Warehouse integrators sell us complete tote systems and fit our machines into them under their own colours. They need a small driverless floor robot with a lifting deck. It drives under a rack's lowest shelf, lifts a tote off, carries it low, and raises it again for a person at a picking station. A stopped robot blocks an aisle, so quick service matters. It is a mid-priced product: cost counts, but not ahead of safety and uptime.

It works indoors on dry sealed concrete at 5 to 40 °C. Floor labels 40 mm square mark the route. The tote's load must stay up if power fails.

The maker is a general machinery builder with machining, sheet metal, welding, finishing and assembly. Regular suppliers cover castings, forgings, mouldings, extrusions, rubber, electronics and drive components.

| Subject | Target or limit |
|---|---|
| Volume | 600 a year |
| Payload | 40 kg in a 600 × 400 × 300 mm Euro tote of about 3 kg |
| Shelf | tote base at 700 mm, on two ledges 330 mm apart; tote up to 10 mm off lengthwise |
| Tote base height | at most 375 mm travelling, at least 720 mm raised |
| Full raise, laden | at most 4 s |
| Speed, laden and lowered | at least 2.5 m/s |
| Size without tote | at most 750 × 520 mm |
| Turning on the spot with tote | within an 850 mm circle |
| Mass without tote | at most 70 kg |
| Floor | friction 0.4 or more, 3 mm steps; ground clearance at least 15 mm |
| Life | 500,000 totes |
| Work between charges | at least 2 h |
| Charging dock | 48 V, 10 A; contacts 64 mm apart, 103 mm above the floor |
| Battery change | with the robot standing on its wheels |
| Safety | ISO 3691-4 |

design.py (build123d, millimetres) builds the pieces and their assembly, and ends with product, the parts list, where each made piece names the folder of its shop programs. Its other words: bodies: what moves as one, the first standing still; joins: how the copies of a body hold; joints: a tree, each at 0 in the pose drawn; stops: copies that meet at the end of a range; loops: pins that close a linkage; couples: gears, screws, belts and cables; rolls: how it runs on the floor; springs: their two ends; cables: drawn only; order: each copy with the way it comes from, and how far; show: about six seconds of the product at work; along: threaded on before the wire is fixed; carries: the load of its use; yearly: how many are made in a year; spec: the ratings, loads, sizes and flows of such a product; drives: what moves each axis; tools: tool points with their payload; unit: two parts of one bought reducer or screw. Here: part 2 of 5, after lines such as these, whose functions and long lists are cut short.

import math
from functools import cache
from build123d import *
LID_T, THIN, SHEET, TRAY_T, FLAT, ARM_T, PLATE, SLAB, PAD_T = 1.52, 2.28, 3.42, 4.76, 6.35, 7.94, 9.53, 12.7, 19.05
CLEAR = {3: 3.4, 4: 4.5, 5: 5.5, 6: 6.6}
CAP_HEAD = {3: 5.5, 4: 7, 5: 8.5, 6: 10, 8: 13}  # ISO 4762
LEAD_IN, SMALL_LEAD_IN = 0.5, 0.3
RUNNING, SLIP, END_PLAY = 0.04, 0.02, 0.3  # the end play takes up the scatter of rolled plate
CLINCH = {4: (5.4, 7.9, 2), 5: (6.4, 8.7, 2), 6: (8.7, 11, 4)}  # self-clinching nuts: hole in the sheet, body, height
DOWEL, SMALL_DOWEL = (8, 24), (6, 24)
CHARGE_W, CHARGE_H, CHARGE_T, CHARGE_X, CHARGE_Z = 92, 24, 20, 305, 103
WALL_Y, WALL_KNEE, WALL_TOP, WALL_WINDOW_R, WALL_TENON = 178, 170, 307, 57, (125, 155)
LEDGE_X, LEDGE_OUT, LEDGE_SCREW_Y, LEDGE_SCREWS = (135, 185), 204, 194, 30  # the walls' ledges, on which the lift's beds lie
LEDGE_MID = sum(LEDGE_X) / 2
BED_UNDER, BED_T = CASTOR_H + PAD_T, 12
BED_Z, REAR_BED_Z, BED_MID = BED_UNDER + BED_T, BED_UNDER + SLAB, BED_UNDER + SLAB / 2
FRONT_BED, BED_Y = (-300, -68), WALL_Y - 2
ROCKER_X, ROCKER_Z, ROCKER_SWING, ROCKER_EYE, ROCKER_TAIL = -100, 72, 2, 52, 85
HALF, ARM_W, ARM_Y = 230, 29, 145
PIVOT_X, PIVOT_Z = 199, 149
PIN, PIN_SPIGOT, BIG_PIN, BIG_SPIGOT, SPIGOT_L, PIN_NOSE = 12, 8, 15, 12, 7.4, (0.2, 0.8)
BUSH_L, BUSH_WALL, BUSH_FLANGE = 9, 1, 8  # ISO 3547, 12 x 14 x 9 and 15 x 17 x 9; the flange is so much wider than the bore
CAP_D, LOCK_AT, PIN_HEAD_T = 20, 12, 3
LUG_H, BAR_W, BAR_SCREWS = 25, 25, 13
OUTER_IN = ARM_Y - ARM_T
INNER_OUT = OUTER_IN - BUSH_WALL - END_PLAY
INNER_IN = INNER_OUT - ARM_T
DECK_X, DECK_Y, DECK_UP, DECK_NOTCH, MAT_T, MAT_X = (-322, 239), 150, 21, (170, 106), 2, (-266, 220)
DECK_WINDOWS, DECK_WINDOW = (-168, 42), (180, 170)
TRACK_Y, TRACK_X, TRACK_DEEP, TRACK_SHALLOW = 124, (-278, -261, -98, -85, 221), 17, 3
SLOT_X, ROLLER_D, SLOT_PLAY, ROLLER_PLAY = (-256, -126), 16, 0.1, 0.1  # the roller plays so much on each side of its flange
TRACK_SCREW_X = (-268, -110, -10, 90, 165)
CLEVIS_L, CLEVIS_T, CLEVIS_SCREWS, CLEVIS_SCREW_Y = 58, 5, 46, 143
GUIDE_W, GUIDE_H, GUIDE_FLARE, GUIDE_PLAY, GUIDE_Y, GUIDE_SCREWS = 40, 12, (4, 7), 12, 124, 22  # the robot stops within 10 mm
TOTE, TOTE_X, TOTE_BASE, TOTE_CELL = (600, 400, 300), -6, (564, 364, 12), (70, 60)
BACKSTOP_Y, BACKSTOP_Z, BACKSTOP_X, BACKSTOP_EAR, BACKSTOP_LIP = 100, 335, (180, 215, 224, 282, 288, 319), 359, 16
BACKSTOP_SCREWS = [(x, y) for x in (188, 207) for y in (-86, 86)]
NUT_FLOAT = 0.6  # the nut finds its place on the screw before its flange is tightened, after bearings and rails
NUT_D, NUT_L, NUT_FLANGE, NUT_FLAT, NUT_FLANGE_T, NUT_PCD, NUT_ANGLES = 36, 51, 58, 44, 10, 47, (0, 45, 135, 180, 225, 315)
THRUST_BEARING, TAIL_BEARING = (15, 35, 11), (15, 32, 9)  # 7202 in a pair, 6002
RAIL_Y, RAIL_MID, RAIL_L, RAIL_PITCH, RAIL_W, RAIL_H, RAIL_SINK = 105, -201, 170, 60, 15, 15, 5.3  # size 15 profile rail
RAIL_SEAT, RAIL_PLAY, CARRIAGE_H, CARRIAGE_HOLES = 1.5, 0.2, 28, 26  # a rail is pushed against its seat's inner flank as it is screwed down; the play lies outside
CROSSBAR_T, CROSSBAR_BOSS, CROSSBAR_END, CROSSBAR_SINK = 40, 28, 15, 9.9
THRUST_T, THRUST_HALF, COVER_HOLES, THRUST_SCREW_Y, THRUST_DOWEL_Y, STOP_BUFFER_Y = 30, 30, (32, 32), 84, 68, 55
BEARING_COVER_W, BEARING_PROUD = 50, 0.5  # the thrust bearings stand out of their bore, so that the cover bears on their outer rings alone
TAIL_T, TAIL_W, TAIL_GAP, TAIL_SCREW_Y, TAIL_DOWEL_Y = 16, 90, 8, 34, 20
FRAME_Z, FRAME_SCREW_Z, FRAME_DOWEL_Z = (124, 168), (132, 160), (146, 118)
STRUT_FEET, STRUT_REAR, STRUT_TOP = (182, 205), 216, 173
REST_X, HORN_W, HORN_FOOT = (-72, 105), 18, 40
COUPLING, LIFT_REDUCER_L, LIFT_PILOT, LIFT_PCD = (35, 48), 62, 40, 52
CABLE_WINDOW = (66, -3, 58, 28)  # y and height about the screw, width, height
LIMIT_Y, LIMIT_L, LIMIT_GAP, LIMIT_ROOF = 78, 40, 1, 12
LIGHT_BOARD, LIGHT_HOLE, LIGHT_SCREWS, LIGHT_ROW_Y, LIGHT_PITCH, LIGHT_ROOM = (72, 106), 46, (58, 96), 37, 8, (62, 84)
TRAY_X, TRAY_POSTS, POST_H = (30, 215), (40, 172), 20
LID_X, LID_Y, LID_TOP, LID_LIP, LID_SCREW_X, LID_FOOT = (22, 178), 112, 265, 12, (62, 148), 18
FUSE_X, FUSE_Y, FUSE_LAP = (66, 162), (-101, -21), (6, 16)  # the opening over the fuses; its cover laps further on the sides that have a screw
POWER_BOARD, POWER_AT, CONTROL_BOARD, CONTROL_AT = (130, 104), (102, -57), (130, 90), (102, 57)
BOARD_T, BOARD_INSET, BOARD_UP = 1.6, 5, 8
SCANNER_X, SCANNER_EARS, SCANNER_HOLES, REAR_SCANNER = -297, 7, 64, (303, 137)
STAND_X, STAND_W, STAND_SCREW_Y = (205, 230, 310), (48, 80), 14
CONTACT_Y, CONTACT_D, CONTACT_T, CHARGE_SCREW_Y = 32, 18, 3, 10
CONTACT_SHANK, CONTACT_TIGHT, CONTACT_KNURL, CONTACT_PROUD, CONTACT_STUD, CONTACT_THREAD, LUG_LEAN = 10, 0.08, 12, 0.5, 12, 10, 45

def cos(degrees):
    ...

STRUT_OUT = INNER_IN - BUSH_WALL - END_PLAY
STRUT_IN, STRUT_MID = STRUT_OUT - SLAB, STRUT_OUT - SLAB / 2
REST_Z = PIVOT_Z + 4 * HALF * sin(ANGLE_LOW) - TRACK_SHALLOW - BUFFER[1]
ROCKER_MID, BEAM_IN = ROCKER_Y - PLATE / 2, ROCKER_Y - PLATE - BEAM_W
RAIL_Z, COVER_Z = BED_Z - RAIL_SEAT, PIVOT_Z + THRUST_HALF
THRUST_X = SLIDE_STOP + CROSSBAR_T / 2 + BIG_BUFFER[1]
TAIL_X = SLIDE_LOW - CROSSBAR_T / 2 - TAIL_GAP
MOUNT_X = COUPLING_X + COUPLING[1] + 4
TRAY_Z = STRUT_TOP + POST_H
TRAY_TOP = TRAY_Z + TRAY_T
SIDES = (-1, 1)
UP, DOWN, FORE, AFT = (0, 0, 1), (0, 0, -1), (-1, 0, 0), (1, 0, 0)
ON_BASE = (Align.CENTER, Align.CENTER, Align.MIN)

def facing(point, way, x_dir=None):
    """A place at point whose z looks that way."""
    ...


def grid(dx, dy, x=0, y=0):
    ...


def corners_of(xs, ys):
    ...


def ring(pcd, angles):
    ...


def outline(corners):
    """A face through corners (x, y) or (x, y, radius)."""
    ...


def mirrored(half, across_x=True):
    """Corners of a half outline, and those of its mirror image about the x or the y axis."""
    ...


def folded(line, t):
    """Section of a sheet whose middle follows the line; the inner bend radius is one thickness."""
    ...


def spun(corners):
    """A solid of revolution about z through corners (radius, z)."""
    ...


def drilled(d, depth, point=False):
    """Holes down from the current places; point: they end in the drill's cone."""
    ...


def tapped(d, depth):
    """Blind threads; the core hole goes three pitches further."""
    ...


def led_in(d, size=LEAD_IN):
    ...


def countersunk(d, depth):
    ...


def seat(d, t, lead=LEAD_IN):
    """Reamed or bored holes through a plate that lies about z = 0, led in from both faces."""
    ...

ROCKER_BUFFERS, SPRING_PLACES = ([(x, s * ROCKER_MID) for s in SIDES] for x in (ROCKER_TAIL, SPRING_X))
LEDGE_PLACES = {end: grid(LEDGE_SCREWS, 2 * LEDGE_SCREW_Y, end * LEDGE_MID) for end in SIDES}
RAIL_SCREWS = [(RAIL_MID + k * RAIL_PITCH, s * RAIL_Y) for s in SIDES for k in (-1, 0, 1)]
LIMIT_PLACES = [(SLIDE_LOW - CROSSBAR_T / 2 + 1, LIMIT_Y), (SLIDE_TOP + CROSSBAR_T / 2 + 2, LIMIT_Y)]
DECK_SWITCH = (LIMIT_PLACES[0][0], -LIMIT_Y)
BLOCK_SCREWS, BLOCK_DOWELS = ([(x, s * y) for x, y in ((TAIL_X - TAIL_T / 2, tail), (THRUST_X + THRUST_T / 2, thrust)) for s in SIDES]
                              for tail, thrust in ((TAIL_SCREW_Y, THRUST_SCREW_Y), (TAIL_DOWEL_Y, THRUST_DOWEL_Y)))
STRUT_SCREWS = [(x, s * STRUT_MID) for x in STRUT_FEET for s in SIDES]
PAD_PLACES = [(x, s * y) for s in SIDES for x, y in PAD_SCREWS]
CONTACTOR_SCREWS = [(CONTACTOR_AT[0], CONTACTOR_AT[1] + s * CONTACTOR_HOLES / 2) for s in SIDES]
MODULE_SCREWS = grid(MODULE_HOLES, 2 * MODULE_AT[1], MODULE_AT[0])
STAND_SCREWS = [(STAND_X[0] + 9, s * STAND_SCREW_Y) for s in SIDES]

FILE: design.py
def make_front_bed():
    """The datum of the screw's axis: its top, the rails' seats and the holes for the dowels of both bearing blocks are milled in one set-up."""
    (front, back), (inner, outer) = FRONT_BED, LEDGE_X
    with BuildPart() as bed:
        with BuildSketch():
            add(outline(mirrored([(back, STRUT_OUT, 5), (back - 25, STRUT_OUT, 10), (-inner, BED_Y, 10), (-inner, LEDGE_OUT, 3), (-outer, LEDGE_OUT, 3), (-outer, TRACK_Y, 15),
                                  (front + 10, TRACK_Y, 5), (front, RAIL_Y + 5, 5)])))
            with Locations((-190, 0)):
                RectangleRounded(160, 124, 20, mode=Mode.SUBTRACT)
        extrude(amount=BED_T)
        with BuildSketch(Plane.XY.offset(BED_T)):
            with Locations(*[(RAIL_MID, s * (RAIL_Y + RAIL_PLAY / 2)) for s in SIDES]):
                SlotCenterToCenter(RAIL_L, RAIL_W + RAIL_PLAY)
        extrude(amount=-RAIL_SEAT, mode=Mode.SUBTRACT)
        for d, places in ((4, RAIL_SCREWS), (8, [*LIMIT_PLACES, DECK_SWITCH]), (CLEAR[6], BLOCK_SCREWS + LEDGE_PLACES[-1]), (SMALL_DOWEL[0], BLOCK_DOWELS + [(-LEDGE_MID, LEDGE_SCREW_Y)])):
            with Locations(*[(x, y, BED_T) for x, y in places]):
                drilled(d, BED_T)
                if d == SMALL_DOWEL[0]:
                    led_in(d)
    return bed.part


def make_rear_bed():
    """Its two fingers carry the rockers' upper buffers."""
    (inner, outer), finger, tongue = LEDGE_X, ROCKER_MID - 12, CHARGE_SCREW_Y + 9
    with BuildPart() as bed:
        with BuildSketch():
            add(outline(mirrored([(inner, finger - 12, 10), (ROCKER_TAIL - 8, finger, 4), (ROCKER_TAIL - 8, BED_Y, 4), (inner, BED_Y, 2), (inner, LEDGE_OUT, 3), (outer, LEDGE_OUT, 3),
                                  (outer, 165, 10), (STRUT_REAR, 131, 10), (268, 112, 10), (276, tongue, 10), (CHARGE_X, tongue, 2)])))
            with Locations((170, 0)):
                RectangleRounded(50, 100, 12, mode=Mode.SUBTRACT)
        extrude(amount=SLAB)
        for d, places in ((4, CONTACTOR_SCREWS + MODULE_SCREWS + ROCKER_BUFFERS), (5, STAND_SCREWS), (CLEAR[6], STRUT_SCREWS + PAD_PLACES + LEDGE_PLACES[1])):
            with Locations(*[(x, y, SLAB) for x, y in places]):
                drilled(d, SLAB)
        with Locations((LEDGE_MID, LEDGE_SCREW_Y, SLAB / 2)):
            seat(SMALL_DOWEL[0], SLAB)
        with Locations(*[facing((CHARGE_X, s * CHARGE_SCREW_Y, SLAB / 2), AFT) for s in SIDES]):
            tapped(5, 13)
    return bed.part


FRAME_SCREWS = [(x, z) for x in (THRUST_X + THRUST_T / 2, MOUNT_X + SLAB / 2) for z in FRAME_SCREW_Z]
FRAME_DOWELS = {DOWEL: [(THRUST_X + THRUST_T / 2, z) for z in FRAME_DOWEL_Z], SMALL_DOWEL: [(MOUNT_X + SLAB / 2, FRAME_DOWEL_Z[0])]}


def make_lift_strut():
    """In the robot's x and z; takes the screw's pull from the thrust beam to the fixed pivot. The lowered deck rests on its two horns, which unloads the screw."""
    heel, toe, chin = THRUST_X + THRUST_T, STRUT_FEET[0] - 10, BED_Z + 2
    horn = [(HORN_FOOT / 2, STRUT_TOP, 10), (HORN_W / 2, REST_Z, 2)]
    horns = [(x + along, *rest) for x in REST_X[::-1] for along, *rest in mirrored(horn, across_x=False)]
    with BuildPart() as strut:
        with BuildSketch():
            add(outline([(THRUST_X, chin, 3), (heel, chin, 3), (heel + 12, FRAME_Z[0], 10), (toe - 2, FRAME_Z[0], 5), (toe, REAR_BED_Z), (STRUT_REAR, REAR_BED_Z), (STRUT_REAR, STRUT_TOP, 15),
                         *horns, (THRUST_X, STRUT_TOP, 2)]))
            with Locations((100, PIVOT_Z)):  # cable way
                SlotOverall(110, 22, mode=Mode.SUBTRACT)
        extrude(amount=SLAB / 2, both=True)
        for d, places in ((BIG_PIN + 2 * BUSH_WALL, [(PIVOT_X, PIVOT_Z)]), *[(size[0], at) for size, at in FRAME_DOWELS.items()]):
            with Locations(*places):
                seat(d, SLAB)
        with Locations(*[(x, z, SLAB / 2) for x, z in FRAME_SCREWS]):
            drilled(CLEAR[6], SLAB)
        with Locations(*[facing((x, REAR_BED_Z, 0), (0, -1, 0)) for x in STRUT_FEET]):
            tapped(6, 15)
        with Locations(*[facing((x, STRUT_TOP, 0), (0, 1, 0)) for x in TRAY_POSTS]):
            tapped(5, 10)
        with Locations(*[facing((x, REST_Z, 0), (0, 1, 0)) for x in REST_X]):
            tapped(4, 8)
    return strut.part


def cross_member(underside):
    """Outline of a member between the struts, about the screw's axis; underside: its corners, from the middle outward."""
    high = FRAME_Z[1] - PIVOT_Z
    return outline(mirrored([*underside, (STRUT_IN, high), (80, high, 30), (36, THRUST_HALF, 30)], across_x=False))


def dowel_holes(size, places):
    with Locations(*places):
        drilled(size[0], size[1] - BED_T + 2, point=True)
        led_in(size[0])


def end_holes(z, dowel):
    """Screws and dowels from the two struts."""
    with Locations(*[facing((s * STRUT_IN, up - PIVOT_Z, z), (s, 0, 0)) for s in SIDES for up in FRAME_SCREW_Z]):
        tapped(6, 15)
    dowel_holes(dowel, [facing((s * STRUT_IN, up - PIVOT_Z, z), (s, 0, 0)) for s in SIDES for _, up in FRAME_DOWELS[dowel]])


def foot_holes(z, screw_y, dowel_y):
    """Screws and dowels from the front bed."""
    with Locations(*[facing((s * screw_y, BED_Z - PIVOT_Z, z), (0, -1, 0)) for s in SIDES]):
        tapped(6, 15)
    dowel_holes(SMALL_DOWEL, [facing((s * dowel_y, BED_Z - PIVOT_Z, z), (0, -1, 0)) for s in SIDES])


COVER_SCREWS = [(THRUST_X + 8, s * 20) for s in SIDES]
SCANNER_SCREWS = [(SCANNER_X + SCANNER_EARS, s * SCANNER_HOLES / 2) for s in SIDES]


def make_thrust_beam():
    """Holds the pair of angular-contact bearings; its feet, ends and bore are milled in one set-up; z runs aft along the screw."""
    arch, foot, toe = BED_Z + 12 - PIVOT_Z, BED_Z - PIVOT_Z, THRUST_DOWEL_Y - 10
    with BuildPart() as beam:
        extrude(cross_member([(toe - 10, arch, 10), (toe, foot), (STRUT_IN, foot)]), THRUST_T)
        with Locations((0, 0, THRUST_T)):
            drilled(THRUST_BEARING[1], 2 * THRUST_BEARING[2] - BEARING_PROUD)
            led_in(THRUST_BEARING[1])
            drilled(28, THRUST_T)
        with Locations(*[(x, y, THRUST_T) for x, y in grid(*COVER_HOLES)]):
            tapped(4, 12)
        with Locations(*[(s * STOP_BUFFER_Y, 0, THRUST_T) for s in SIDES]):
            drilled(CLEAR[6], THRUST_T - 15)
            drilled(6, THRUST_T)
        with Locations(*[facing((y, THRUST_HALF, x - THRUST_X), (0, 1, 0)) for x, y in COVER_SCREWS]):
            tapped(4, 10)
        end_holes(THRUST_T / 2, DOWEL)
        foot_holes(THRUST_T / 2, THRUST_SCREW_Y, THRUST_DOWEL_Y)
    return beam.part


def make_bearing_cover():
    """Clamps the thrust bearings' outer rings, and takes the screw's thrust when the deck is driven down onto its rests; its screws are tightened crosswise to 2.5 N m."""
    with BuildPart() as cover:
        with BuildSketch():
            RectangleRounded(BEARING_COVER_W, BEARING_COVER_W, 6)
            Circle(14.5, mode=Mode.SUBTRACT)
        extrude(amount=PLATE)
        with Locations(*[(x, y, PLATE) for x, y in grid(*COVER_HOLES)]):
            drilled(CLEAR[4], PLATE)
    return cover.part


LIFT_SCREWS = ring(LIFT_PCD, range(45, 360, 90))


def make_motor_mount():
    with BuildPart() as mount:
        with BuildSketch():
            add(cross_member([(STRUT_IN, FRAME_Z[0] - PIVOT_Z)]))
            with Locations(*[(s * CABLE_WINDOW[0], CABLE_WINDOW[1]) for s in SIDES]):
                RectangleRounded(*CABLE_WINDOW[2:], 7, mode=Mode.SUBTRACT)
        extrude(amount=SLAB / 2, both=True)
        seat(LIFT_PILOT + 0.03, SLAB)
        with Locations(*[(x, y, SLAB / 2) for x, y in LIFT_SCREWS]):
            drilled(CLEAR[5], SLAB)
        end_holes(0, SMALL_DOWEL)
    return mount.part


def make_tail_block():
    """Holds the screw's floating bearing, and carries the front scanner; its foot and bore are milled in one set-up."""
    with BuildPart() as block:
        extrude(outline(mirrored([(TAIL_W / 2, BED_Z - PIVOT_Z), (TAIL_W / 2, THRUST_HALF, 5)], across_x=False)), TAIL_T)
        with Locations((0, 0, TAIL_T)):
            drilled(TAIL_BEARING[1], TAIL_T)
            led_in(TAIL_BEARING[1])
        with Locations(*[facing((y, THRUST_HALF, x - TAIL_X + TAIL_T), (0, 1, 0)) for x, y in SCANNER_SCREWS]):
            tapped(4, 13)
        foot_holes(TAIL_T / 2, TAIL_SCREW_Y, TAIL_DOWEL_Y)
    return block.part


def make_screw_cover():
    """Keeps dirt and fingers off the ball screw. Its wings roof the two switches that tell that the deck is down."""
    edge, tip, front, rear = TAIL_W / 2, LIMIT_Y + LIMIT_ROOF, DECK_SWITCH[0] - LIMIT_ROOF, DECK_SWITCH[0] + LIMIT_ROOF
    with BuildPart() as cover:
        with BuildSketch():
            add(outline(mirrored([(TAIL_X - TAIL_T, edge, 4), (front, edge, 4), (front, tip, 4), (rear, tip, 4), (rear, edge, 4), (THRUST_X + THRUST_T, edge, 4)])))
            with Locations(*SCANNER_SCREWS, *COVER_SCREWS):
                Circle(CLEAR[4] / 2, mode=Mode.SUBTRACT)
        extrude(amount=THIN)
    return cover.part


REAR_SCANNER_SCREWS = [(REAR_SCANNER[0] - SCANNER_EARS, s * SCANNER_HOLES / 2) for s in SIDES]


def make_scanner_stand():
    """Holds the rear scanner in the rear shell's slot, over the charge contacts."""
    (toe, post, tip), (narrow, wide), top = STAND_X, STAND_W, REAR_SCANNER[1]
    with BuildPart() as stand:
        with BuildSketch(Plane.XZ):
            add(folded([(toe, REAR_BED_Z + SHEET / 2), (post, REAR_BED_Z + SHEET / 2), (post, top - SHEET / 2), (tip, top - SHEET / 2)], SHEET))
        extrude(amount=narrow / 2, both=True)
        with BuildSketch(Plane.XY.offset(top)):
            add(outline(mirrored([(post + 15, narrow / 2), (tip - 25, wide / 2, 5), (tip, wide / 2, 5)])))
        extrude(amount=-SHEET)
        for d, z, places in ((CLEAR[5], REAR_BED_Z + SHEET, STAND_SCREWS), (CLINCH[4][0], top, REAR_SCANNER_SCREWS)):
            with Locations(*[(x, y, z) for x, y in places]):
                drilled(d, SHEET)
    return stand.part


CROSSBAR_UNDER = RAIL_Z + CARRIAGE_H - PIVOT_Z
CARRIAGE_SCREWS = [p for s in SIDES for p in grid(CARRIAGE_HOLES, CARRIAGE_HOLES, 0, s * RAIL_Y)]


def make_crossbar():
    """The nut pulls it along the rails, and the outer lower arms stand in its ends; z runs aft along the screw."""
    half = [(34, -CROSSBAR_BOSS, 12), (62, CROSSBAR_UNDER, 12), (INNER_OUT, CROSSBAR_UNDER), (INNER_OUT, CROSSBAR_END), (62, CROSSBAR_END, 12), (34, CROSSBAR_BOSS, 12)]
    with BuildPart() as bar:
        extrude(outline(mirrored(half, across_x=False)), CROSSBAR_T / 2, both=True)
        with Locations((0, 0, CROSSBAR_T / 2)):
            drilled(NUT_D + NUT_FLOAT, CROSSBAR_T)
            led_in(NUT_D + NUT_FLOAT)
        with Locations(*[(x, y, CROSSBAR_T / 2) for x, y in ring(NUT_PCD, NUT_ANGLES)]):
            tapped(6, 17)
        with Locations(*[facing((y, CROSSBAR_END, x), (0, 1, 0)) for x, y in CARRIAGE_SCREWS]):
            drilled(CLEAR[4], CROSSBAR_END - CROSSBAR_UNDER)
            drilled(8, CROSSBAR_SINK)
        with Locations(*[facing((s * INNER_OUT, 0, 0), (s, 0, 0)) for s in SIDES]):
            drilled(BIG_PIN + 2 * BUSH_WALL, 12, point=True)
            led_in(BIG_PIN + 2 * BUSH_WALL)
    return bar.part


def board_holes(size, x=0, y=0):
    return grid(size[0] - 2 * BOARD_INSET, size[1] - 2 * BOARD_INSET, x, y)


POST_PLACES = [(x, s * STRUT_MID) for x in TRAY_POSTS for s in SIDES]
LID_SCREWS = [(x, s * STRUT_MID) for x in LID_SCREW_X for s in SIDES]
FUSE_SCREWS = [(FUSE_X[0] - FUSE_LAP[1] / 2, sum(FUSE_Y) / 2), (sum(FUSE_X) / 2, FUSE_Y[1] + FUSE_LAP[1] / 2)]
BOARD_POSTS = board_holes(POWER_BOARD, *POWER_AT) + board_holes(CONTROL_BOARD, *CONTROL_AT)


def make_board_tray():
    with BuildPart() as tray:
        with BuildSketch():
            add(outline(mirrored([(TRAY_X[0], STRUT_OUT, 4), (TRAY_X[1], STRUT_OUT, 8)])))
            with Locations(POWER_AT, CONTROL_AT):
                RectangleRounded(80, 54, 10, mode=Mode.SUBTRACT)
            with Locations((TRAY_X[1] - 22, 0)):  # cable way
                RectangleRounded(26, 136, 10, mode=Mode.SUBTRACT)
            with Locations(*[(REST_X[1], s * STRUT_OUT) for s in SIDES]):  # for the struts' horns
                RectangleRounded(HORN_FOOT + 2, 2 * SLAB + 2, 3, mode=Mode.SUBTRACT)
        extrude(amount=TRAY_T)
        for d, places in ((CLEAR[5], POST_PLACES), (3, BOARD_POSTS), (CLINCH[5][0], BACKSTOP_SCREWS + LID_SCREWS)):
            with Locations(*[(x, y, TRAY_T) for x, y in places]):
                drilled(d, TRAY_T)
    return tray.part


def make_board_lid():
    """Roofs the two boards against what drops or drips from a tote; the cables leave under its lips."""
    (front, rear), y, z = LID_X, LID_Y - LID_T / 2, LID_TOP - LID_T / 2
    bend, foot = 2 * LID_T + 2, TRAY_TOP + LID_T / 2
    with BuildPart() as lid:
        with BuildSketch(Plane.YZ.offset(front + bend)):
            add(folded(mirrored([(y, TRAY_TOP + bend), (y, z)], across_x=False), LID_T))
        extrude(amount=rear - front - 2 * bend)
        with BuildSketch(Plane.XZ):
            add(folded([(front + LID_T / 2, LID_TOP - LID_LIP), (front + LID_T / 2, z), (rear - LID_T / 2, z), (rear - LID_T / 2, LID_TOP - LID_LIP)], LID_T))
        extrude(amount=LID_Y - bend, both=True)
        for x, at in LID_SCREWS:
            side = math.copysign(1, at)
            with BuildSketch(Plane.YZ.offset(x)):
                add(folded([(side * y, TRAY_TOP + bend + 1), (side * y, foot), (side * STRUT_OUT, foot)], LID_T))
            extrude(amount=LID_FOOT / 2, both=True)
            with Locations((x, at, TRAY_TOP + LID_T)):
                drilled(CLEAR[5], LID_T)
        with BuildSketch(Plane.XY.offset(LID_TOP)):
            add(outline([(x, y, 5) for x, y in corners_of(FUSE_X, FUSE_Y)]))
        extrude(amount=-LID_T, mode=Mode.SUBTRACT)
        with Locations(*[(x, y, LID_TOP) for x, y in FUSE_SCREWS]):
            drilled(CLINCH[4][0], LID_T)
    return lid.part


def make_fuse_cover():
    """Lies over all seven fuses. With the deck down, its screws are reached, and it is taken out, through the deck's rear window."""
    narrow, wide = FUSE_LAP
    with BuildPart() as cover:
        with BuildSketch():
            add(outline([(x, y, 5) for x, y in corners_of((FUSE_X[0] - wide, FUSE_X[1] + narrow), (FUSE_Y[0] - narrow, FUSE_Y[1] + wide))]))
            with Locations(*FUSE_SCREWS):
                Circle(CLEAR[4] / 2, mode=Mode.SUBTRACT)
        extrude(amount=LID_T)
    return cover.part


def make_charge_block():
    """Insulates the two charge contacts; z runs aft."""
    with BuildPart() as block:
        with BuildSketch():
            RectangleRounded(CHARGE_W, CHARGE_H, 4)
        extrude(amount=CHARGE_T)
        with Locations(*[(s * CONTACT_Y, 0, CHARGE_T) for s in SIDES]):
            drilled(CONTACT_SHANK, CHARGE_T)
            led_in(CONTACT_SHANK)
        with Locations(*[(s * CHARGE_SCREW_Y, BED_MID - CHARGE_Z, CHARGE_T) for s in SIDES]):
            drilled(CLEAR[5], CHARGE_T)
            drilled(10, 6)
    return block.part


CONTACT_L = CHARGE_T + CONTACT_PROUD + CONTACT_STUD


def make_charge_contact():
    """Its knurled shank is pressed into the block, and stands proud behind it: the nut clamps the ring lug on that shoulder, with no plastic between."""
    r, shoulder = (CONTACT_SHANK + CONTACT_TIGHT) / 2, -CHARGE_T - CONTACT_PROUD
    with BuildPart() as contact:
        add(spun([(0, CONTACT_T), (CONTACT_D / 2 - 1, CONTACT_T), (CONTACT_D / 2, CONTACT_T - 1), (CONTACT_D / 2, 0), (r, 0), (r, shoulder + SMALL_LEAD_IN),
                  (r - SMALL_LEAD_IN, shoulder), (3, shoulder), (3, 0.7 - CONTACT_L), (2.3, -CONTACT_L), (0, -CONTACT_L)]))
    return contact.part


def circuit_board(size, holes, window=0):
    with BuildPart() as board:
        with BuildSketch():
            RectangleRounded(*size, 3)
            with Locations(*holes):
                Circle(1.6, mode=Mode.SUBTRACT)
            if window:
                Circle(window / 2, mode=Mode.SUBTRACT)
        extrude(amount=BOARD_T)
    return board.part


def make_power_board():
    return circuit_board(POWER_BOARD, board_holes(POWER_BOARD))


def make_control_board():
    return circuit_board(CONTROL_BOARD, board_holes(CONTROL_BOARD))


def make_light_board():
    return circuit_board(LIGHT_BOARD, grid(*LIGHT_SCREWS), LIGHT_HOLE)


# ================================================================ scissor
BUSH_SEAT, BIG_BUSH_SEAT = PIN + 2 * BUSH_WALL, BIG_PIN + 2 * BUSH_WALL
LOCKS = (LOCK_AT - HALF, -LOCK_AT, HALF - LOCK_AT)


def scissor_arm(front, middle, rear, boss, locks=(), lug=False):
    """An arm about its middle pivot, with the diameters of its three holes."""
    with BuildPart() as arm:
        with BuildSketch():
            SlotCenterToCenter(2 * HALF, ARM_W)
            Circle(boss / 2)
            if lug:
                add(outline(mirrored([(BAR_W / 2 + LUG_H, 0), (BAR_W / 2, LUG_H)], across_x=False)))
        extrude(amount=ARM_T / 2, both=True)
        for x, d in ((-HALF, front), (0, middle), (HALF, rear)):
            with Locations((x, 0)):
                seat(d, ARM_T, SMALL_LEAD_IN if d == BIG_SPIGOT else LEAD_IN)
        for x in locks:
            with Locations((x, 0, ARM_T / 2)):
                drilled(3, ARM_T)
        if lug:
            with Locations(*[facing((s * BAR_SCREWS / 2, LUG_H, 0), (0, 1, 0)) for s in SIDES]):
                tapped(4, 7.5)
    return arm.part


def make_upper_outer_arm():
    return scissor_arm(BIG_SPIGOT, PIN_SPIGOT, BIG_SPIGOT, 33, LOCKS)


def make_upper_inner_arm():
    return scissor_arm(PIN_SPIGOT, BUSH_SEAT, BIG_BUSH_SEAT, 33)


def make_lower_outer_arm():
    return scissor_arm(BIG_SPIGOT, BIG_SPIGOT, BIG_SPIGOT, 36, LOCKS)


def make_lower_inner_arm():
    return scissor_arm(BIG_BUSH_SEAT, BIG_BUSH_SEAT, BIG_SPIGOT, 36, lug=True)


BAR_HOLES = grid(BAR_SCREWS, INNER_OUT + INNER_IN)


def make_tie_bar():
    with BuildPart() as bar:
        with BuildSketch():
            RectangleRounded(BAR_W, 2 * INNER_OUT, 1)
        extrude(amount=FLAT)
        with Locations(*[(x, y, FLAT) for x, y in BAR_HOLES]):
            drilled(CLEAR[4], FLAT)
    return bar.part


def make_pivot_cap():
    """Clamps an arm on its pin's shoulder; the locking screw's head stands in its notch."""
    with BuildPart() as cap:
        with BuildSketch():
            Circle(CAP_D / 2)
            with Locations((LOCK_AT, 0)):
                Circle(CAP_HEAD[3] / 2 + 0.25, mode=Mode.SUBTRACT)
        extrude(amount=TRAY_T)
        with Locations((0, 0, TRAY_T)):
            countersunk(5, TRAY_T)
    return cap.part


def pin_end(journal, spigot, length):
    """Corners of a pin's end, from its axis to its journal; the shoulder lies on z = 0, and 40 mm2 or more of it bear the end screw."""
    r, out = (spigot - SLIP) / 2, (journal - RUNNING) / 2
    return [(0, length), (r - LEAD_IN, length), (r, length - LEAD_IN), (r, 0), (out - PIN_NOSE[0], 0), (out, -PIN_NOSE[1])]


def stub_pin(journal, spigot, spigot_l, length, head=0):
    r = (journal - RUNNING) / 2
    foot = [(r, -length), (head / 2, -length), (head / 2, LEAD_IN - length - PIN_HEAD_T), (head / 2 - LEAD_IN, -length - PIN_HEAD_T), (0, -length - PIN_HEAD_T)]
    with BuildPart() as pin:
        add(spun(pin_end(journal, spigot, spigot_l) + (foot if head else [(r, LEAD_IN - length), (r - LEAD_IN, -length), (0, -length)])))
        Hole(5 / 2)
    return pin.part


def make_knee_pin():
    return stub_pin(BIG_PIN, BIG_SPIGOT, SPIGOT_L, BUSH_L + 2 * END_PLAY, BIG_PIN + BUSH_FLANGE)


def make_foot_pin():
    return stub_pin(BIG_PIN, BIG_SPIGOT, SPIGOT_L, BUSH_L + 2)


def make_rocker_pin():
    """Goes across the chassis through both rockers, ground to their running fit all along; its shoulder lies against the left wall"""
    r, far, spigot_l = (BIG_PIN - RUNNING) / 2, -WALL_Y - SHEET - 2, SHEET - 0.4
    with BuildPart() as pin:
        add(spun([(x, z + WALL_Y) for x, z in pin_end(BIG_PIN, BIG_SPIGOT, spigot_l)] + [(r, far + LEAD_IN), (r - LEAD_IN, far), (0, far)]))
        with Locations((0, 0, WALL_Y + spigot_l)):
            tapped(5, 13)
    return pin.part


def axle(journal, spigot, shoulder):
    """Ties a pair of arms; its shoulders lie so far from its middle. It is ground to the running fit all along, so that it passes through the bushes."""
    end = [(r, z + shoulder) for r, z in pin_end(journal, spigot, SPIGOT_L)]
    with BuildPart() as bar:
        add(spun(mirrored(end)))
        with Locations(*[facing((0, 0, s * (shoulder + SPIGOT_L)), (0, 0, s)) for s in SIDES]):
            tapped(5, 13)
    return bar.part


def make_lower_axle():
    return axle(BIG_PIN, BIG_SPIGOT, OUTER_IN)


def make_upper_axle():
    return axle(PIN, PIN_SPIGOT, OUTER_IN)


def make_roller_axle():
    return axle(PIN, PIN_SPIGOT, INNER_IN)


# ================================================================ deck
def make_roller():
    """Runs in the track's slot; its flange lies between track and arm, with its inner face on z = 0."""
    bore, tread, flange, c = (PIN + 0.05) / 2, ROLLER_D / 2, INNER_IN - TRACK_Y - 2 * ROLLER_PLAY, 0.3
    with BuildPart() as roller:
        add(spun([(bore + c, -10), (tread - c, -10), (tread, c - 10), (tread, 0), (tread + 4, 0), (tread + 4, flange - c), (tread + 4 - c, flange),
                  (bore + c, flange), (bore, flange - c), (bore, c - 10)]))
    return roller.part


def make_deck_track():
    """In the robot's x, about the height of the top pivots."""
    nose, chin, throat, waist, tail = TRACK_X
    with BuildPart() as track:
        with BuildSketch():
            add(outline([(nose, DECK_UP), (nose, DECK_UP - 6, 3), (chin - 2, -TRACK_DEEP, 6), (throat, -TRACK_DEEP, 5), (waist, -TRACK_SHALLOW, 5),
                         (tail - 12, -TRACK_SHALLOW, 4), (tail, DECK_UP - 12, 4), (tail, DECK_UP)]))
            with Locations((sum(SLOT_X) / 2, -SLOT_PLAY / 2)):
                SlotCenterToCenter(SLOT_X[1] - SLOT_X[0], ROLLER_D + SLOT_PLAY, mode=Mode.SUBTRACT)
        extrude(amount=PLATE / 2, both=True)
        with Locations(*[facing((x, DECK_UP, 0), (0, 1, 0)) for x in TRACK_SCREW_X]):
            tapped(4, 11.5)
    return track.part


def make_deck_clevis():
    """Fixed pivot under the deck; z runs outward from its inner face."""
    under = DECK_UP - CLEVIS_T
    with BuildPart() as clevis:
        extrude(outline(mirrored([(CLEVIS_L / 2, DECK_UP), (CLEVIS_L / 2, under), (CLEVIS_L / 2 - 6, under, 5.5), (11, -14.5, 12)], across_x=False)), ARM_T)
        with BuildSketch():
            with Locations((0, DECK_UP)):
                Rectangle(CLEVIS_L, CLEVIS_T, align=(Align.CENTER, Align.MAX))
        extrude(amount=DECK_Y - INNER_IN)
        with Locations((0, 0, ARM_T)):
            drilled(BIG_BUSH_SEAT, ARM_T)
            led_in(BIG_BUSH_SEAT)
        with Locations(*[facing((s * CLEVIS_SCREWS / 2, DECK_UP, CLEVIS_SCREW_Y - INNER_IN), (0, 1, 0)) for s in SIDES]):
            drilled(CLEAR[4], CLEVIS_T)
    return clevis.part


TRACK_SCREWS = [(x, s * (TRACK_Y - PLATE / 2)) for s in SIDES for x in TRACK_SCREW_X]
CLEVIS_PLACES = grid(CLEVIS_SCREWS, 2 * CLEVIS_SCREW_Y, PIVOT_X)

GUIDE_FACE = TOTE_X - TOTE_BASE[0] / 2 - GUIDE_PLAY
GUIDE_SCREW_X = (DECK_X[0] + GUIDE_FACE - GUIDE_FLARE[0]) / 2
GUIDE_PLACES = [(GUIDE_SCREW_X, s * GUIDE_Y + k * GUIDE_SCREWS / 2) for s in SIDES for k in SIDES]


def make_deck_plate():
    """The notch at the rear passes the backstop as the deck comes down."""
    with BuildPart() as deck:
        with BuildSketch():
            add(outline(mirrored([(DECK_X[0], DECK_Y, 5), (DECK_X[1], DECK_Y, 8), (DECK_X[1], DECK_NOTCH[1], 8), (*DECK_NOTCH, 8)])))
            with Locations(*[(x, 0) for x in DECK_WINDOWS]):
                RectangleRounded(*DECK_WINDOW, 25, mode=Mode.SUBTRACT)
        extrude(amount=FLAT)
        with Locations(*[(x, y, FLAT) for x, y in TRACK_SCREWS]):
            countersunk(4, FLAT)
        for d, places in ((4, CLEVIS_PLACES), (CLEAR[4], GUIDE_PLACES)):
            with Locations(*[(x, y, FLAT) for x, y in places]):
                drilled(d, FLAT)
    return deck.part


def make_deck_mat():
    """The tote stands on the two mats wherever it is set down, whatever its base; their grip holds it in curves and stops."""
    with BuildPart() as mat:
        with BuildSketch():
            RectangleRounded(MAT_X[1] - MAT_X[0], DECK_Y - DECK_NOTCH[1], 4)
        extrude(amount=MAT_T)
    return mat.part


def make_tote_guide():
    """In the robot's x and z. Stands ahead of the tote's base, under its shoulder: it leads in a tote that is set down too far forward, and catches one that slides."""
    with BuildPart() as guide:
        extrude(outline([(DECK_X[0], 0), (GUIDE_FACE, 0), (GUIDE_FACE, GUIDE_H - GUIDE_FLARE[1]), (GUIDE_FACE - GUIDE_FLARE[0], GUIDE_H), (DECK_X[0], GUIDE_H, 1)]), GUIDE_W / 2, both=True)
        with Locations(*[facing((GUIDE_SCREW_X, GUIDE_H, s * GUIDE_SCREWS / 2), (0, 1, 0)) for s in SIDES]):
            drilled(4, GUIDE_H)
    return guide.part


def make_backstop():
    """Its ears keep the lowered tote from sliding off the rear; they clear one that stands 10 too far back."""
    front, heel, top, cheek, ear, tail = BACKSTOP_X
    y, z, inside = BACKSTOP_Y - THIN / 2, BACKSTOP_Z - THIN / 2, BACKSTOP_Y - 2 * THIN
    bend = BACKSTOP_Z - 2 * THIN
    with BuildPart() as stop:
        with BuildSketch(Plane.YZ.offset(front)):
            add(folded(mirrored([(y - 22, TRAY_TOP + THIN / 2), (y, TRAY_TOP + THIN / 2), (y, z)], across_x=False), THIN))
        extrude(amount=cheek - front)
        with BuildSketch(Plane.XZ):
            add(outline([(heel, TRAY_Z), (heel, bend - 65), (cheek, bend - 6), (tail, bend - 6), (tail, TRAY_Z)]))
            add(outline([(front - 1, bend - 2), (top, bend - 2, 1), (top, BACKSTOP_Z + 1), (front - 1, BACKSTOP_Z + 1)]))
        extrude(amount=BACKSTOP_Y, both=True, mode=Mode.SUBTRACT)
        with BuildSketch(Plane.XZ):  # the top's front edge is turned down
            lip = top - 1.5 * THIN - 1
            add(folded([(lip, BACKSTOP_Z - BACKSTOP_LIP), (lip, z), (top + 2, z)], THIN))
        extrude(amount=inside - 2, both=True)
        with Locations((cheek, 0, BACKSTOP_Z)):
            Box(ear - cheek, 2 * inside - 4, THIN, align=(Align.MIN, Align.CENTER, Align.MAX))
        with BuildSketch(Plane.YZ.offset(ear)):
            add(folded(mirrored([(y, BACKSTOP_EAR), (y, z)], across_x=False), THIN))
        extrude(amount=tail - ear)
        with BuildSketch(Plane.XZ):
            add(outline([(ear, BACKSTOP_Z + 6), (ear + 17, BACKSTOP_Z + 13, 15), (tail - 6, BACKSTOP_EAR), (ear, BACKSTOP_EAR)]))
            with Locations((tail - 6, BACKSTOP_EAR - 10)):
                Circle(CLEAR[5] / 2)
        extrude(amount=BACKSTOP_Y, both=True, mode=Mode.SUBTRACT)
        with Locations(*[(x, y, TRAY_TOP + THIN) for x, y in BACKSTOP_SCREWS]):
            drilled(CLEAR[5], THIN)
    return stop.part


# ================================================================ catalogue units
ESTOP_D = 22  # threaded body in the hole
ESTOP_COLLAR = 29.5  # collar diameter
ESTOP_COLLAR_H = 11  # collar height
ESTOP_HEAD = 30  # mushroom head diameter
ESTOP_HEAD_H = 19  # head height
ESTOP_RISE = 39  # head's top above the panel, without a key
ESTOP_TRAVEL = 5  # travel to the latch
ESTOP_KEY_D = 0  # lock barrel in the head, 0 for twist release
ESTOP_PANEL = 2  # panel thickness that it is drawn for
ESTOP_MAX_PANEL = 5  # thickest panel
ESTOP_NUT = 29  # fixing ring diameter
ESTOP_NUT_H = 6  # fixing ring height
ESTOP_DEEP = 47  # depth behind the panel's front, without solder tabs
ESTOP_BLOCK_W = 10  # width of one contact block
ESTOP_BLOCK_L = 38  # length of the contact blocks
ESTOP_BLOCKS = 2  # contact blocks side by side
ESTOP_SCREW = 5.5  # head of a terminal screw, turned from behind (0: solder tabs)
ESTOP_TERM_W = 0  # solder tab's width (0: screw terminals)
ESTOP_TERM_T = 0  # solder tab's thickness
ESTOP_TERM_L = 0  # solder tab's length


def make_estop_body():
    with BuildPart() as body:
        Cylinder(ESTOP_COLLAR / 2, ESTOP_COLLAR_H, align=(Align.CENTER, Align.CENTER, Align.MIN))
        fillet(body.edges().group_by(Axis.Z)[-1], 1.2)
        Cylinder(ESTOP_D / 2, ESTOP_MAX_PANEL + ESTOP_NUT_H + 2, rotation=(180, 0, 0), align=(Align.CENTER, Align.CENTER, Align.MIN))
        with Locations((0, 0, ESTOP_COLLAR_H)):
            Cylinder(0.41 * ESTOP_D + 0.15, 2 * ESTOP_TRAVEL + 2, mode=Mode.SUBTRACT)  # the head's stem slides here
    return body.part


def make_estop_head():
    with BuildPart() as head:
        with Locations((0, 0, ESTOP_RISE - ESTOP_HEAD_H / 2)):
            Cylinder(ESTOP_HEAD / 2, ESTOP_HEAD_H)
        fillet(head.edges().group_by(Axis.Z)[-1], 0.5 * ESTOP_HEAD_H)
        fillet(head.edges().group_by(Axis.Z)[0], 1.5)
        with Locations((0, 0, ESTOP_COLLAR_H - 0.8)):
            Cylinder(0.41 * ESTOP_D, ESTOP_RISE - ESTOP_COLLAR_H - 2, align=(Align.CENTER, Align.CENTER, Align.MIN))
        if ESTOP_KEY_D:
            with Locations((0, 0, ESTOP_RISE - 1)):
                Cylinder(ESTOP_KEY_D / 2, 5, align=(Align.CENTER, Align.CENTER, Align.MIN))
            with Locations((0, 0, ESTOP_RISE + 4)):
                Box(2, 0.55 * ESTOP_KEY_D, 6, mode=Mode.SUBTRACT)  # keyway
        else:
            with BuildSketch(Plane.XY.offset(ESTOP_RISE)):  # arrows that show the way to turn
                for a in (0, 120, 240):
                    SlotArc(CenterArc((0, 0), 0.19 * ESTOP_HEAD, a, 60), 0.035 * ESTOP_HEAD)
                    with Locations(Location((0.19 * ESTOP_HEAD * math.cos(math.radians(a)), 0.19 * ESTOP_HEAD * math.sin(math.radians(a)), 0), (0, 0, a + 30))):
                        RegularPolygon(0.07 * ESTOP_HEAD, 3)
            extrude(amount=-0.7, mode=Mode.SUBTRACT)
    return head.part


def make_estop_nut():
    with BuildPart() as nut:
        with Locations((0, 0, -ESTOP_PANEL - ESTOP_NUT_H / 2)):
            Cylinder(ESTOP_NUT / 2, ESTOP_NUT_H)
            with PolarLocations(ESTOP_NUT / 2, 12):
                Cylinder(0.05 * ESTOP_NUT, ESTOP_NUT_H, mode=Mode.SUBTRACT)
            Cylinder(ESTOP_D / 2, ESTOP_NUT_H, mode=Mode.SUBTRACT)
    return nut.part


def make_estop_contacts():
    top = -ESTOP_MAX_PANEL - ESTOP_NUT_H - 2
    with BuildPart() as contacts:
        with Locations((0, 0, top - 3)):
            Box(ESTOP_COLLAR, ESTOP_COLLAR, 6)  # coupling on the body's end
        fillet(contacts.edges().filter_by(Axis.Z), 2)
        with Locations((0, 0, (top - 6 - ESTOP_DEEP) / 2)):
            with GridLocations(ESTOP_BLOCK_W, 0, ESTOP_BLOCKS, 1):
                Box(ESTOP_BLOCK_W - 0.3, ESTOP_BLOCK_L, ESTOP_DEEP + top - 6)
        if ESTOP_SCREW:
            with GridLocations(ESTOP_BLOCK_W, ESTOP_BLOCK_L, ESTOP_BLOCKS, 2):
                with Locations((0, 0, 8 - ESTOP_DEEP)):
                    Box(4.5, 12, 4.5, mode=Mode.SUBTRACT)  # the wire goes in at the block's end
            with GridLocations(ESTOP_BLOCK_W, ESTOP_BLOCK_L - 10, ESTOP_BLOCKS, 2):
                with Locations((0, 0, -ESTOP_DEEP)):
                    Cylinder(ESTOP_SCREW / 2 + 0.5, 6, mode=Mode.SUBTRACT)
                with Locations((0, 0, 2.2 - ESTOP_DEEP)):
                    Cylinder(ESTOP_SCREW / 2, 2.4)  # terminal screw, sunk
                with Locations((0, 0, 1 - ESTOP_DEEP)):
                    Box(ESTOP_SCREW, 1, 1.6, mode=Mode.SUBTRACT)
        else:
            with Locations((0, 0, -ESTOP_DEEP - ESTOP_TERM_L / 2)):
                with GridLocations(ESTOP_BLOCK_W, ESTOP_BLOCK_L - 1.6 * ESTOP_TERM_W, ESTOP_BLOCKS, 2):
                    Box(ESTOP_TERM_W, ESTOP_TERM_T, ESTOP_TERM_L)
    return contacts.part


MAIN_SWITCH_BEZEL = 30  # bezel diameter
MAIN_SWITCH_RIM = 9  # bezel height above the panel
MAIN_SWITCH_FACE = 19  # diameter of the turning part in the bezel
MAIN_SWITCH_TALL = 42  # highest point above the panel
MAIN_SWITCH_DRAWN = 45
MAIN_SWITCH_PANEL = 2  # panel thickness that the nut is drawn for
MAIN_SWITCH_BLOCKS = 3  # contact blocks, side by side
MAIN_SWITCH_PITCH = 10  # from block to block
MAIN_SWITCH_DEPTH = 45  # depth behind the panel's front, without wires


def make_main_switch_head():
    with BuildPart() as head:
        with Locations((0, 0, MAIN_SWITCH_RIM / 2)):
            Cylinder(MAIN_SWITCH_BEZEL / 2, MAIN_SWITCH_RIM)
        chamfer(head.edges().group_by(Axis.Z)[-1], 1.5)
        with Locations((0, 0, -8)):
            Cylinder(11, 16)  # M22 barrel through the panel
        with Locations((0, 11.5, -0.4 * MAIN_SWITCH_PANEL)):
            Box(3, 2.4, 0.8 * MAIN_SWITCH_PANEL)  # lug that sits in the hole's notch
        with Locations((0, 0, MAIN_SWITCH_RIM / 2 + 1)):
            Cylinder(MAIN_SWITCH_FACE / 2 + 0.15, MAIN_SWITCH_RIM - 2, mode=Mode.SUBTRACT)  # pocket for the turning part
        with Locations((0, 0, -9)):
            Cylinder(8, 14, mode=Mode.SUBTRACT)
        with Locations((0, 0, -16)):
            Box(4.1, 24, 6, mode=Mode.SUBTRACT)  # slots for the carrier's keys
    return head.part


def make_main_switch_nut():
    with BuildPart() as nut:
        with Locations((0, 0, -MAIN_SWITCH_PANEL - 2.5)):
            Cylinder(14.3, 5)
            Cylinder(11, 5, mode=Mode.SUBTRACT)
            with PolarLocations(14.6, 12):
                Cylinder(1.2, 5, mode=Mode.SUBTRACT)  # grips for the ring spanner
    return nut.part


def make_main_switch_lock():
    with BuildPart() as lock:
        with Locations((0, 0, MAIN_SWITCH_RIM / 2 + 1.75)):
            Cylinder(MAIN_SWITCH_FACE / 2, MAIN_SWITCH_RIM - 0.5)
        chamfer(lock.edges().group_by(Axis.Z)[-1], 0.6)
        with Locations(Pos(0, 0, 3) * Rot(0, 0, MAIN_SWITCH_DRAWN)):
            Box(2.05, 8.05, MAIN_SWITCH_RIM, align=ON_BASE, mode=Mode.SUBTRACT)  # keyway
    return lock.part


def make_main_switch_key():
    with BuildPart() as key:
        with Locations((0, 0, 3)):
            Box(2, 8, MAIN_SWITCH_TALL - 15, align=ON_BASE)  # blade
        with BuildSketch(Plane.YZ):
            with Locations((0, MAIN_SWITCH_TALL - 10)):
                RectangleRounded(24, 20, 7)
            with Locations((0, MAIN_SWITCH_TALL - 5)):
                Circle(2.5, mode=Mode.SUBTRACT)  # for a key ring
        extrude(amount=1, both=True)
    return key.part


def make_main_switch_contacts():
    deep = MAIN_SWITCH_DEPTH - 20
    with BuildPart() as block:
        with Locations((0, 0, -16)):
            Box(30, 34, 8)  # carrier, clamped on the barrel
        with Locations((0, 0, -14)):
            Cylinder(11.05, 4, mode=Mode.SUBTRACT)
        with Locations((0, 10, -14.6), (0, -10, -14.6)):
            Box(4, 3, 2.8)  # keys
        with Locations((0, 0, -20 - deep / 2)):
            with GridLocations(MAIN_SWITCH_PITCH, 1, MAIN_SWITCH_BLOCKS, 1):
                Box(9.8, 40, deep)
        with Locations((0, 0, -MAIN_SWITCH_DEPTH)):
            with GridLocations(MAIN_SWITCH_PITCH, 30, MAIN_SWITCH_BLOCKS, 2):
                Cylinder(3.3, 8, mode=Mode.SUBTRACT)
        with Locations((0, 0, -MAIN_SWITCH_DEPTH + 3)):
            with GridLocations(MAIN_SWITCH_PITCH, 30, MAIN_SWITCH_BLOCKS, 2):
                Cylinder(2.9, 2)  # terminal screws
                with Locations((0, 0, -1)):
                    Box(5, 0.8, 1.2, mode=Mode.SUBTRACT)
        with Locations((0, 0, -MAIN_SWITCH_DEPTH + 8)):
            with GridLocations(MAIN_SWITCH_PITCH, 40, MAIN_SWITCH_BLOCKS, 2):
                Box(5, 8, 4, mode=Mode.SUBTRACT)  # wire entries
    return block.part


RESET_BARREL = 16  # barrel thread, major diameter
RESET_HEAD = 18  # head diameter
RESET_HEAD_H = 2  # head height
RESET_BUTTON = 12  # button diameter
RESET_RAISE = 0.3  # how far the button stands above the head
RESET_TRAVEL = 2.5  # button travel
RESET_THREAD_L = 15  # threaded length behind the panel's front
RESET_DEPTH = 26  # depth behind the panel's front, without the tabs
RESET_TABS = [[-4.0, 0], [0, 0], [4.0, 0], [0, -4.0], [0, 4.0]]  # tabs' places, x and y
RESET_TAB_L = 7  # tab length
RESET_NUT = 18  # nut across flats
RESET_PANEL = 2  # panel thickness for which the nut is drawn
RESET_RING = [14.4]  # diameter of the light ring, on lit sizes


def make_reset_body():
    with BuildPart() as body:
        with Locations((0, 0, RESET_HEAD_H / 2)):
            Cylinder(RESET_HEAD / 2, RESET_HEAD_H)
        chamfer(body.edges().sort_by(Axis.Z)[-1], 0.8)
        with Locations((0, 0, -RESET_THREAD_L / 2)):
            Cylinder(RESET_BARREL / 2, RESET_THREAD_L)
        with Locations((0, 0, -RESET_DEPTH / 2)):
            Cylinder(RESET_BARREL / 2 - 1, RESET_DEPTH)  # plastic switch block
        with Locations(*[(x, y, -RESET_DEPTH - RESET_TAB_L / 2) for x, y in RESET_TABS]):
            Box(0.5, 2.2 if RESET_BARREL < 14 else 2.8, RESET_TAB_L)
        with Locations(*[Location((x, y, -RESET_DEPTH - RESET_TAB_L + 2), (0, 90, 0)) for x, y in RESET_TABS]):
            Cylinder(0.6, 1, mode=Mode.SUBTRACT)
        for ring in RESET_RING:  # light ring round the button
            with Locations((0, 0, RESET_HEAD_H)):
                Cylinder(ring / 2, 0.5, mode=Mode.SUBTRACT)
        with Locations((0, 0, RESET_HEAD_H - 2.6 - RESET_TRAVEL)):
            Cylinder(RESET_BUTTON / 2 + 0.1, 9, align=(Align.CENTER, Align.CENTER, Align.MIN), mode=Mode.SUBTRACT)
    return body.part


def make_reset_button():
    with BuildPart() as button:
        with Locations((0, 0, RESET_HEAD_H - 2.5)):
            Cylinder(RESET_BUTTON / 2, 2.5 + RESET_RAISE, align=(Align.CENTER, Align.CENTER, Align.MIN))
        fillet(button.edges().sort_by(Axis.Z)[-1], 0.25)
    return button.part


def make_reset_nut():
    with BuildPart() as nut:
        with BuildSketch(Plane.XY.offset(-RESET_PANEL)):
            RegularPolygon(RESET_NUT / 2, 6, major_radius=False)
            Circle(RESET_BARREL / 2 + 0.04, mode=Mode.SUBTRACT)
        extrude(amount=-3)
    return nut.part


BOARD_POST_M = 3  # both threads, major diameter
BOARD_POST_PITCH = 0.5  # thread pitch
BOARD_POST_L = 8  # length of the hexagon, the height that it gives
BOARD_POST_STUD = 6  # stud length
BOARD_POST_AF = 5.5  # width across flats
BOARD_POST_DEPTH = 6  # female thread depth


def make_board_post_standoff():
    up, down = (Align.CENTER, Align.CENTER, Align.MIN), (Align.CENTER, Align.CENTER, Align.MAX)
    with BuildPart() as standoff:
        Cylinder(0.59 * BOARD_POST_AF, BOARD_POST_L, align=up)
        chamfer(standoff.edges().filter_by(GeomType.CIRCLE), 0.08 * BOARD_POST_AF)  # turned ends, which cut the hexagon's corners
        with BuildSketch():
            RegularPolygon(BOARD_POST_AF / 2, 6, major_radius=False, rotation=30)
        extrude(amount=BOARD_POST_L, mode=Mode.INTERSECT)
        with Locations((0, 0, BOARD_POST_L)):
            Cylinder(BOARD_POST_M / 2, BOARD_POST_DEPTH, align=down, mode=Mode.SUBTRACT)  # female thread, at its major diameter
        Cylinder(BOARD_POST_M / 2 - 0.65 * BOARD_POST_PITCH, 1.5 * BOARD_POST_PITCH, align=down)  # undercut
        with Locations((0, 0, -1.5 * BOARD_POST_PITCH)):
            Cylinder(BOARD_POST_M / 2, BOARD_POST_STUD - 1.5 * BOARD_POST_PITCH, align=down)  # stud
        chamfer(standoff.edges().group_by(Axis.Z)[0], 0.6 * BOARD_POST_PITCH)
    return standoff.part


TRAY_POST_M = 5  # both threads, major diameter
TRAY_POST_PITCH = 0.8  # thread pitch
TRAY_POST_L = 20  # length of the hexagon, the height that it gives
TRAY_POST_STUD = 8  # stud length
TRAY_POST_AF = 8  # width across flats
TRAY_POST_DEPTH = 10  # female thread depth


def make_tray_post_standoff():
    up, down = (Align.CENTER, Align.CENTER, Align.MIN), (Align.CENTER, Align.CENTER, Align.MAX)
    with BuildPart() as standoff:
        Cylinder(0.59 * TRAY_POST_AF, TRAY_POST_L, align=up)
        chamfer(standoff.edges().filter_by(GeomType.CIRCLE), 0.08 * TRAY_POST_AF)  # turned ends, which cut the hexagon's corners
        with BuildSketch():
            RegularPolygon(TRAY_POST_AF / 2, 6, major_radius=False, rotation=30)
        extrude(amount=TRAY_POST_L, mode=Mode.INTERSECT)
        with Locations((0, 0, TRAY_POST_L)):
            Cylinder(TRAY_POST_M / 2, TRAY_POST_DEPTH, align=down, mode=Mode.SUBTRACT)  # female thread, at its major diameter
        Cylinder(TRAY_POST_M / 2 - 0.65 * TRAY_POST_PITCH, 1.5 * TRAY_POST_PITCH, align=down)  # undercut
        with Locations((0, 0, -1.5 * TRAY_POST_PITCH)):
            Cylinder(TRAY_POST_M / 2, TRAY_POST_STUD - 1.5 * TRAY_POST_PITCH, align=down)  # stud
        chamfer(standoff.edges().group_by(Axis.Z)[0], 0.6 * TRAY_POST_PITCH)
    return standoff.part


CIRCLIP_T = 1  # ring thickness
CIRCLIP_LUG = 3.6  # height of the lugs, across the ring
CIRCLIP_B = 2.2  # ring's width opposite the gap
CIRCLIP_HOLE = 1.7  # plier holes
CIRCLIP_WIDE = 3.4  # width of a lug, along the ring
CIRCLIP_GROOVE = 14.3  # groove diameter
CIRCLIP_GAP = 3.3  # gap between the lugs, fitted


def make_circlip_ring():
    inner = CIRCLIP_GROOVE / 2  # it sits on the groove's floor
    across = CIRCLIP_GAP / 2 + CIRCLIP_WIDE / 2  # from the middle to a plier hole
    with BuildPart() as ring:
        with BuildSketch() as flat:
            with Locations((0, 0.2 * CIRCLIP_B)):
                Circle(inner + 0.8 * CIRCLIP_B)  # off centre: the ring thins towards its lugs
            with Locations((-across, -0.6 * inner), (across, -0.6 * inner)):
                Rectangle(CIRCLIP_WIDE, inner + CIRCLIP_LUG, align=(Align.CENTER, Align.MAX))
            Circle(inner + CIRCLIP_LUG, mode=Mode.INTERSECT)
            Circle(inner, mode=Mode.SUBTRACT)
            Rectangle(CIRCLIP_GAP, inner + 2 * CIRCLIP_LUG, align=(Align.CENTER, Align.MAX), mode=Mode.SUBTRACT)
            fillet(flat.vertices(), 0.15 * CIRCLIP_B)
            down = math.sqrt((inner + CIRCLIP_LUG - CIRCLIP_HOLE) ** 2 - across**2)
            with Locations((-across, -down), (across, -down)):
                Circle(CIRCLIP_HOLE / 2, mode=Mode.SUBTRACT)  # for the pliers
        extrude(amount=CIRCLIP_T)
    return ring.part


SCREW_KEY_B = 4  # width
SCREW_KEY_H = 4  # height
SCREW_KEY_L = 16  # length over the round ends
SCREW_KEY_CHAMFER = 0.2  # chamfer of the long edges


def make_screw_key_key():
    with BuildPart() as key:
        with BuildSketch():
            SlotOverall(SCREW_KEY_L, SCREW_KEY_B)
        extrude(amount=SCREW_KEY_H)
        chamfer(key.faces().sort_by(Axis.Z)[0].edges() + key.faces().sort_by(Axis.Z)[-1].edges(), SCREW_KEY_CHAMFER)
    return key.part


P_CLIP_D = 6  # diameter of the cable, pipe or hose that it holds
P_CLIP_W = 12  # width of the steel band
P_CLIP_T = 0.8  # thickness of the band
P_CLIP_LINER = 1.5  # thickness of the rubber under the band
P_CLIP_BEND = 1.5  # inner radius of the upper leg's bend
P_CLIP_HOLE = 5.3  # screw hole
P_CLIP_HX = 11.5  # from the bundle's axis to the screw
P_CLIP_END = 17.5  # from the bundle's axis to the legs' end
P_CLIP_RUN = 4.0  # straight rubber on the lower leg
P_CLIP_ARC = 275  # how far the rubber goes round the loop
P_CLIP_WIDE = 14.4  # width over the rubber


def make_p_clip_band():
    r, b = P_CLIP_D / 2 + P_CLIP_LINER + P_CLIP_T / 2, P_CLIP_BEND + P_CLIP_T / 2  # to the middle of the band: the loop, the upper leg's bend
    zl, zu = r + P_CLIP_T / 2, 1.5 * P_CLIP_T + 0.2
    fall = math.asin((zl - zu - b) / (r + b))
    xb = (r + b) * math.cos(fall)
    deg = math.degrees(fall)
    with BuildPart() as band:
        with BuildLine(Plane.XZ) as path:
            Line((P_CLIP_END, P_CLIP_T / 2), (0, P_CLIP_T / 2))
            CenterArc((0, zl), r, -90, -270 - deg)
            CenterArc((xb, zu + b), b, 180 - deg, 90 + deg)
            Line((xb, zu), (P_CLIP_END, zu))
        with BuildSketch(Plane(origin=(P_CLIP_END, 0, P_CLIP_T / 2), x_dir=(0, 1, 0), z_dir=(-1, 0, 0))):
            Rectangle(P_CLIP_W, P_CLIP_T)
        sweep(path=path.line)
        with Locations((P_CLIP_HX, 0)):
            Cylinder(P_CLIP_HOLE / 2, 10, mode=Mode.SUBTRACT)
        fillet(band.edges().filter_by(Axis.Z).group_by(Axis.X)[-1], 0.4 * P_CLIP_W)  # the legs' rounded ends
    return band.part


def make_p_clip_liner():
    r = P_CLIP_D / 2 + P_CLIP_LINER  # the band's inside
    zl = r + P_CLIP_T
    with BuildPart() as liner:
        with BuildSketch(Plane.YZ) as channel:  # a channel that grips the band's edges
            with Locations((0, (P_CLIP_T + P_CLIP_LINER - 0.8) / 2)):
                Rectangle(P_CLIP_WIDE, P_CLIP_T + P_CLIP_LINER + 0.8)
            with Locations((0, P_CLIP_T / 2)):
                Rectangle(P_CLIP_W + 0.1, P_CLIP_T + 0.1, mode=Mode.SUBTRACT)
            with Locations((0, -0.5)):
                Rectangle(P_CLIP_W - 4, 1.2, mode=Mode.SUBTRACT)
        extrude(amount=P_CLIP_RUN)
        revolve(channel.sketch, axis=Axis((0, 0, zl), (0, 1, 0)), revolution_arc=P_CLIP_ARC)
        split(bisect_by=Plane.XY)  # the screw presses the lips flat on the face below
    return liner.part


CRIMP_HOLE = 6.4  # hole in the ring
CRIMP_B = 12  # ring's outer diameter
CRIMP_T = 0.8  # ring thickness
CRIMP_F = 11  # from the stud's axis to the sleeve
CRIMP_H = 10.5  # sleeve length
CRIMP_BARREL = 4.0  # barrel's outer diameter; its bore is BARREL - 2 T
CRIMP_BARRELL = 4.8  # barrel length
CRIMP_SLEEVE = 4.9  # sleeve diameter before crimping


def make_crimp_terminal():
    with BuildPart() as terminal:
        with BuildSketch():
            Circle(CRIMP_B / 2)
            with Locations((CRIMP_F / 2 - 0.1, 0)):
                Rectangle(CRIMP_F - 0.2, 0.85 * CRIMP_BARREL)  # the neck, which runs into the barrel
            Circle(CRIMP_HOLE / 2, mode=Mode.SUBTRACT)
        extrude(amount=CRIMP_T)
        with BuildSketch(Plane.YZ.offset(CRIMP_F - 0.8)):
            with Locations((0, CRIMP_BARREL / 2)):
                Circle(CRIMP_BARREL / 2)
                Circle(CRIMP_BARREL / 2 - CRIMP_T, mode=Mode.SUBTRACT)
        extrude(amount=CRIMP_BARRELL)
    return terminal.part


def make_crimp_sleeve():
    with BuildPart() as sleeve:
        with BuildSketch(Plane.YZ.offset(CRIMP_F)):
            with Locations((0, CRIMP_BARREL / 2)):
                Circle(CRIMP_SLEEVE / 2)
                Circle(CRIMP_BARREL / 2 + 0.03, mode=Mode.SUBTRACT)
        extrude(amount=CRIMP_H)
        fillet(sleeve.edges().filter_by(GeomType.CIRCLE).group_by(Axis.X)[-1].sort_by(SortBy.RADIUS)[-1], 0.2)
    return sleeve.part


SPLIT_OD = 11.8  # outer diameter, greatest
SPLIT_S = 1.6  # thickness, pressed flat
SPLIT_B = 2.5  # width of the section


def make_split_washer():
    with BuildPart() as washer:
        Cylinder(SPLIT_OD / 2, SPLIT_S, align=(Align.CENTER, Align.CENTER, Align.MIN))
        Cylinder(SPLIT_OD / 2 - SPLIT_B, 3 * SPLIT_S, mode=Mode.SUBTRACT)
        with Locations(Location((SPLIT_OD / 2, 0, SPLIT_S / 2), (30, 0, 0))):  # the slanting split
            Box(SPLIT_OD / 2, 0.12 * SPLIT_B + 0.1, 4 * SPLIT_S, mode=Mode.SUBTRACT)
    return washer.part


# ================================================================ bought parts
def hexagon(across, z0, z1, mode=Mode.ADD):
    corners = ring(across / cos(30), range(0, 360, 60))
    add(Solid.extrude(Pos(0, 0, z0) * outline(corners), (0, 0, z1 - z0)), mode=mode)


def rod(d, z0, z1, mode=Mode.ADD):
    add(Pos(0, 0, z0) * Solid.make_cylinder(d / 2, z1 - z0), mode=mode)


def brick(x0, x1, y0, y1, z0, z1, mode=Mode.ADD):
    add(Pos(x0, y0, z0) * Solid.make_box(x1 - x0, y1 - y0, z1 - z0), mode=mode)


def shank(d, length):
    return [(0, -length), (0.38 * d, -length), (d / 2, 0.12 * d - length)]
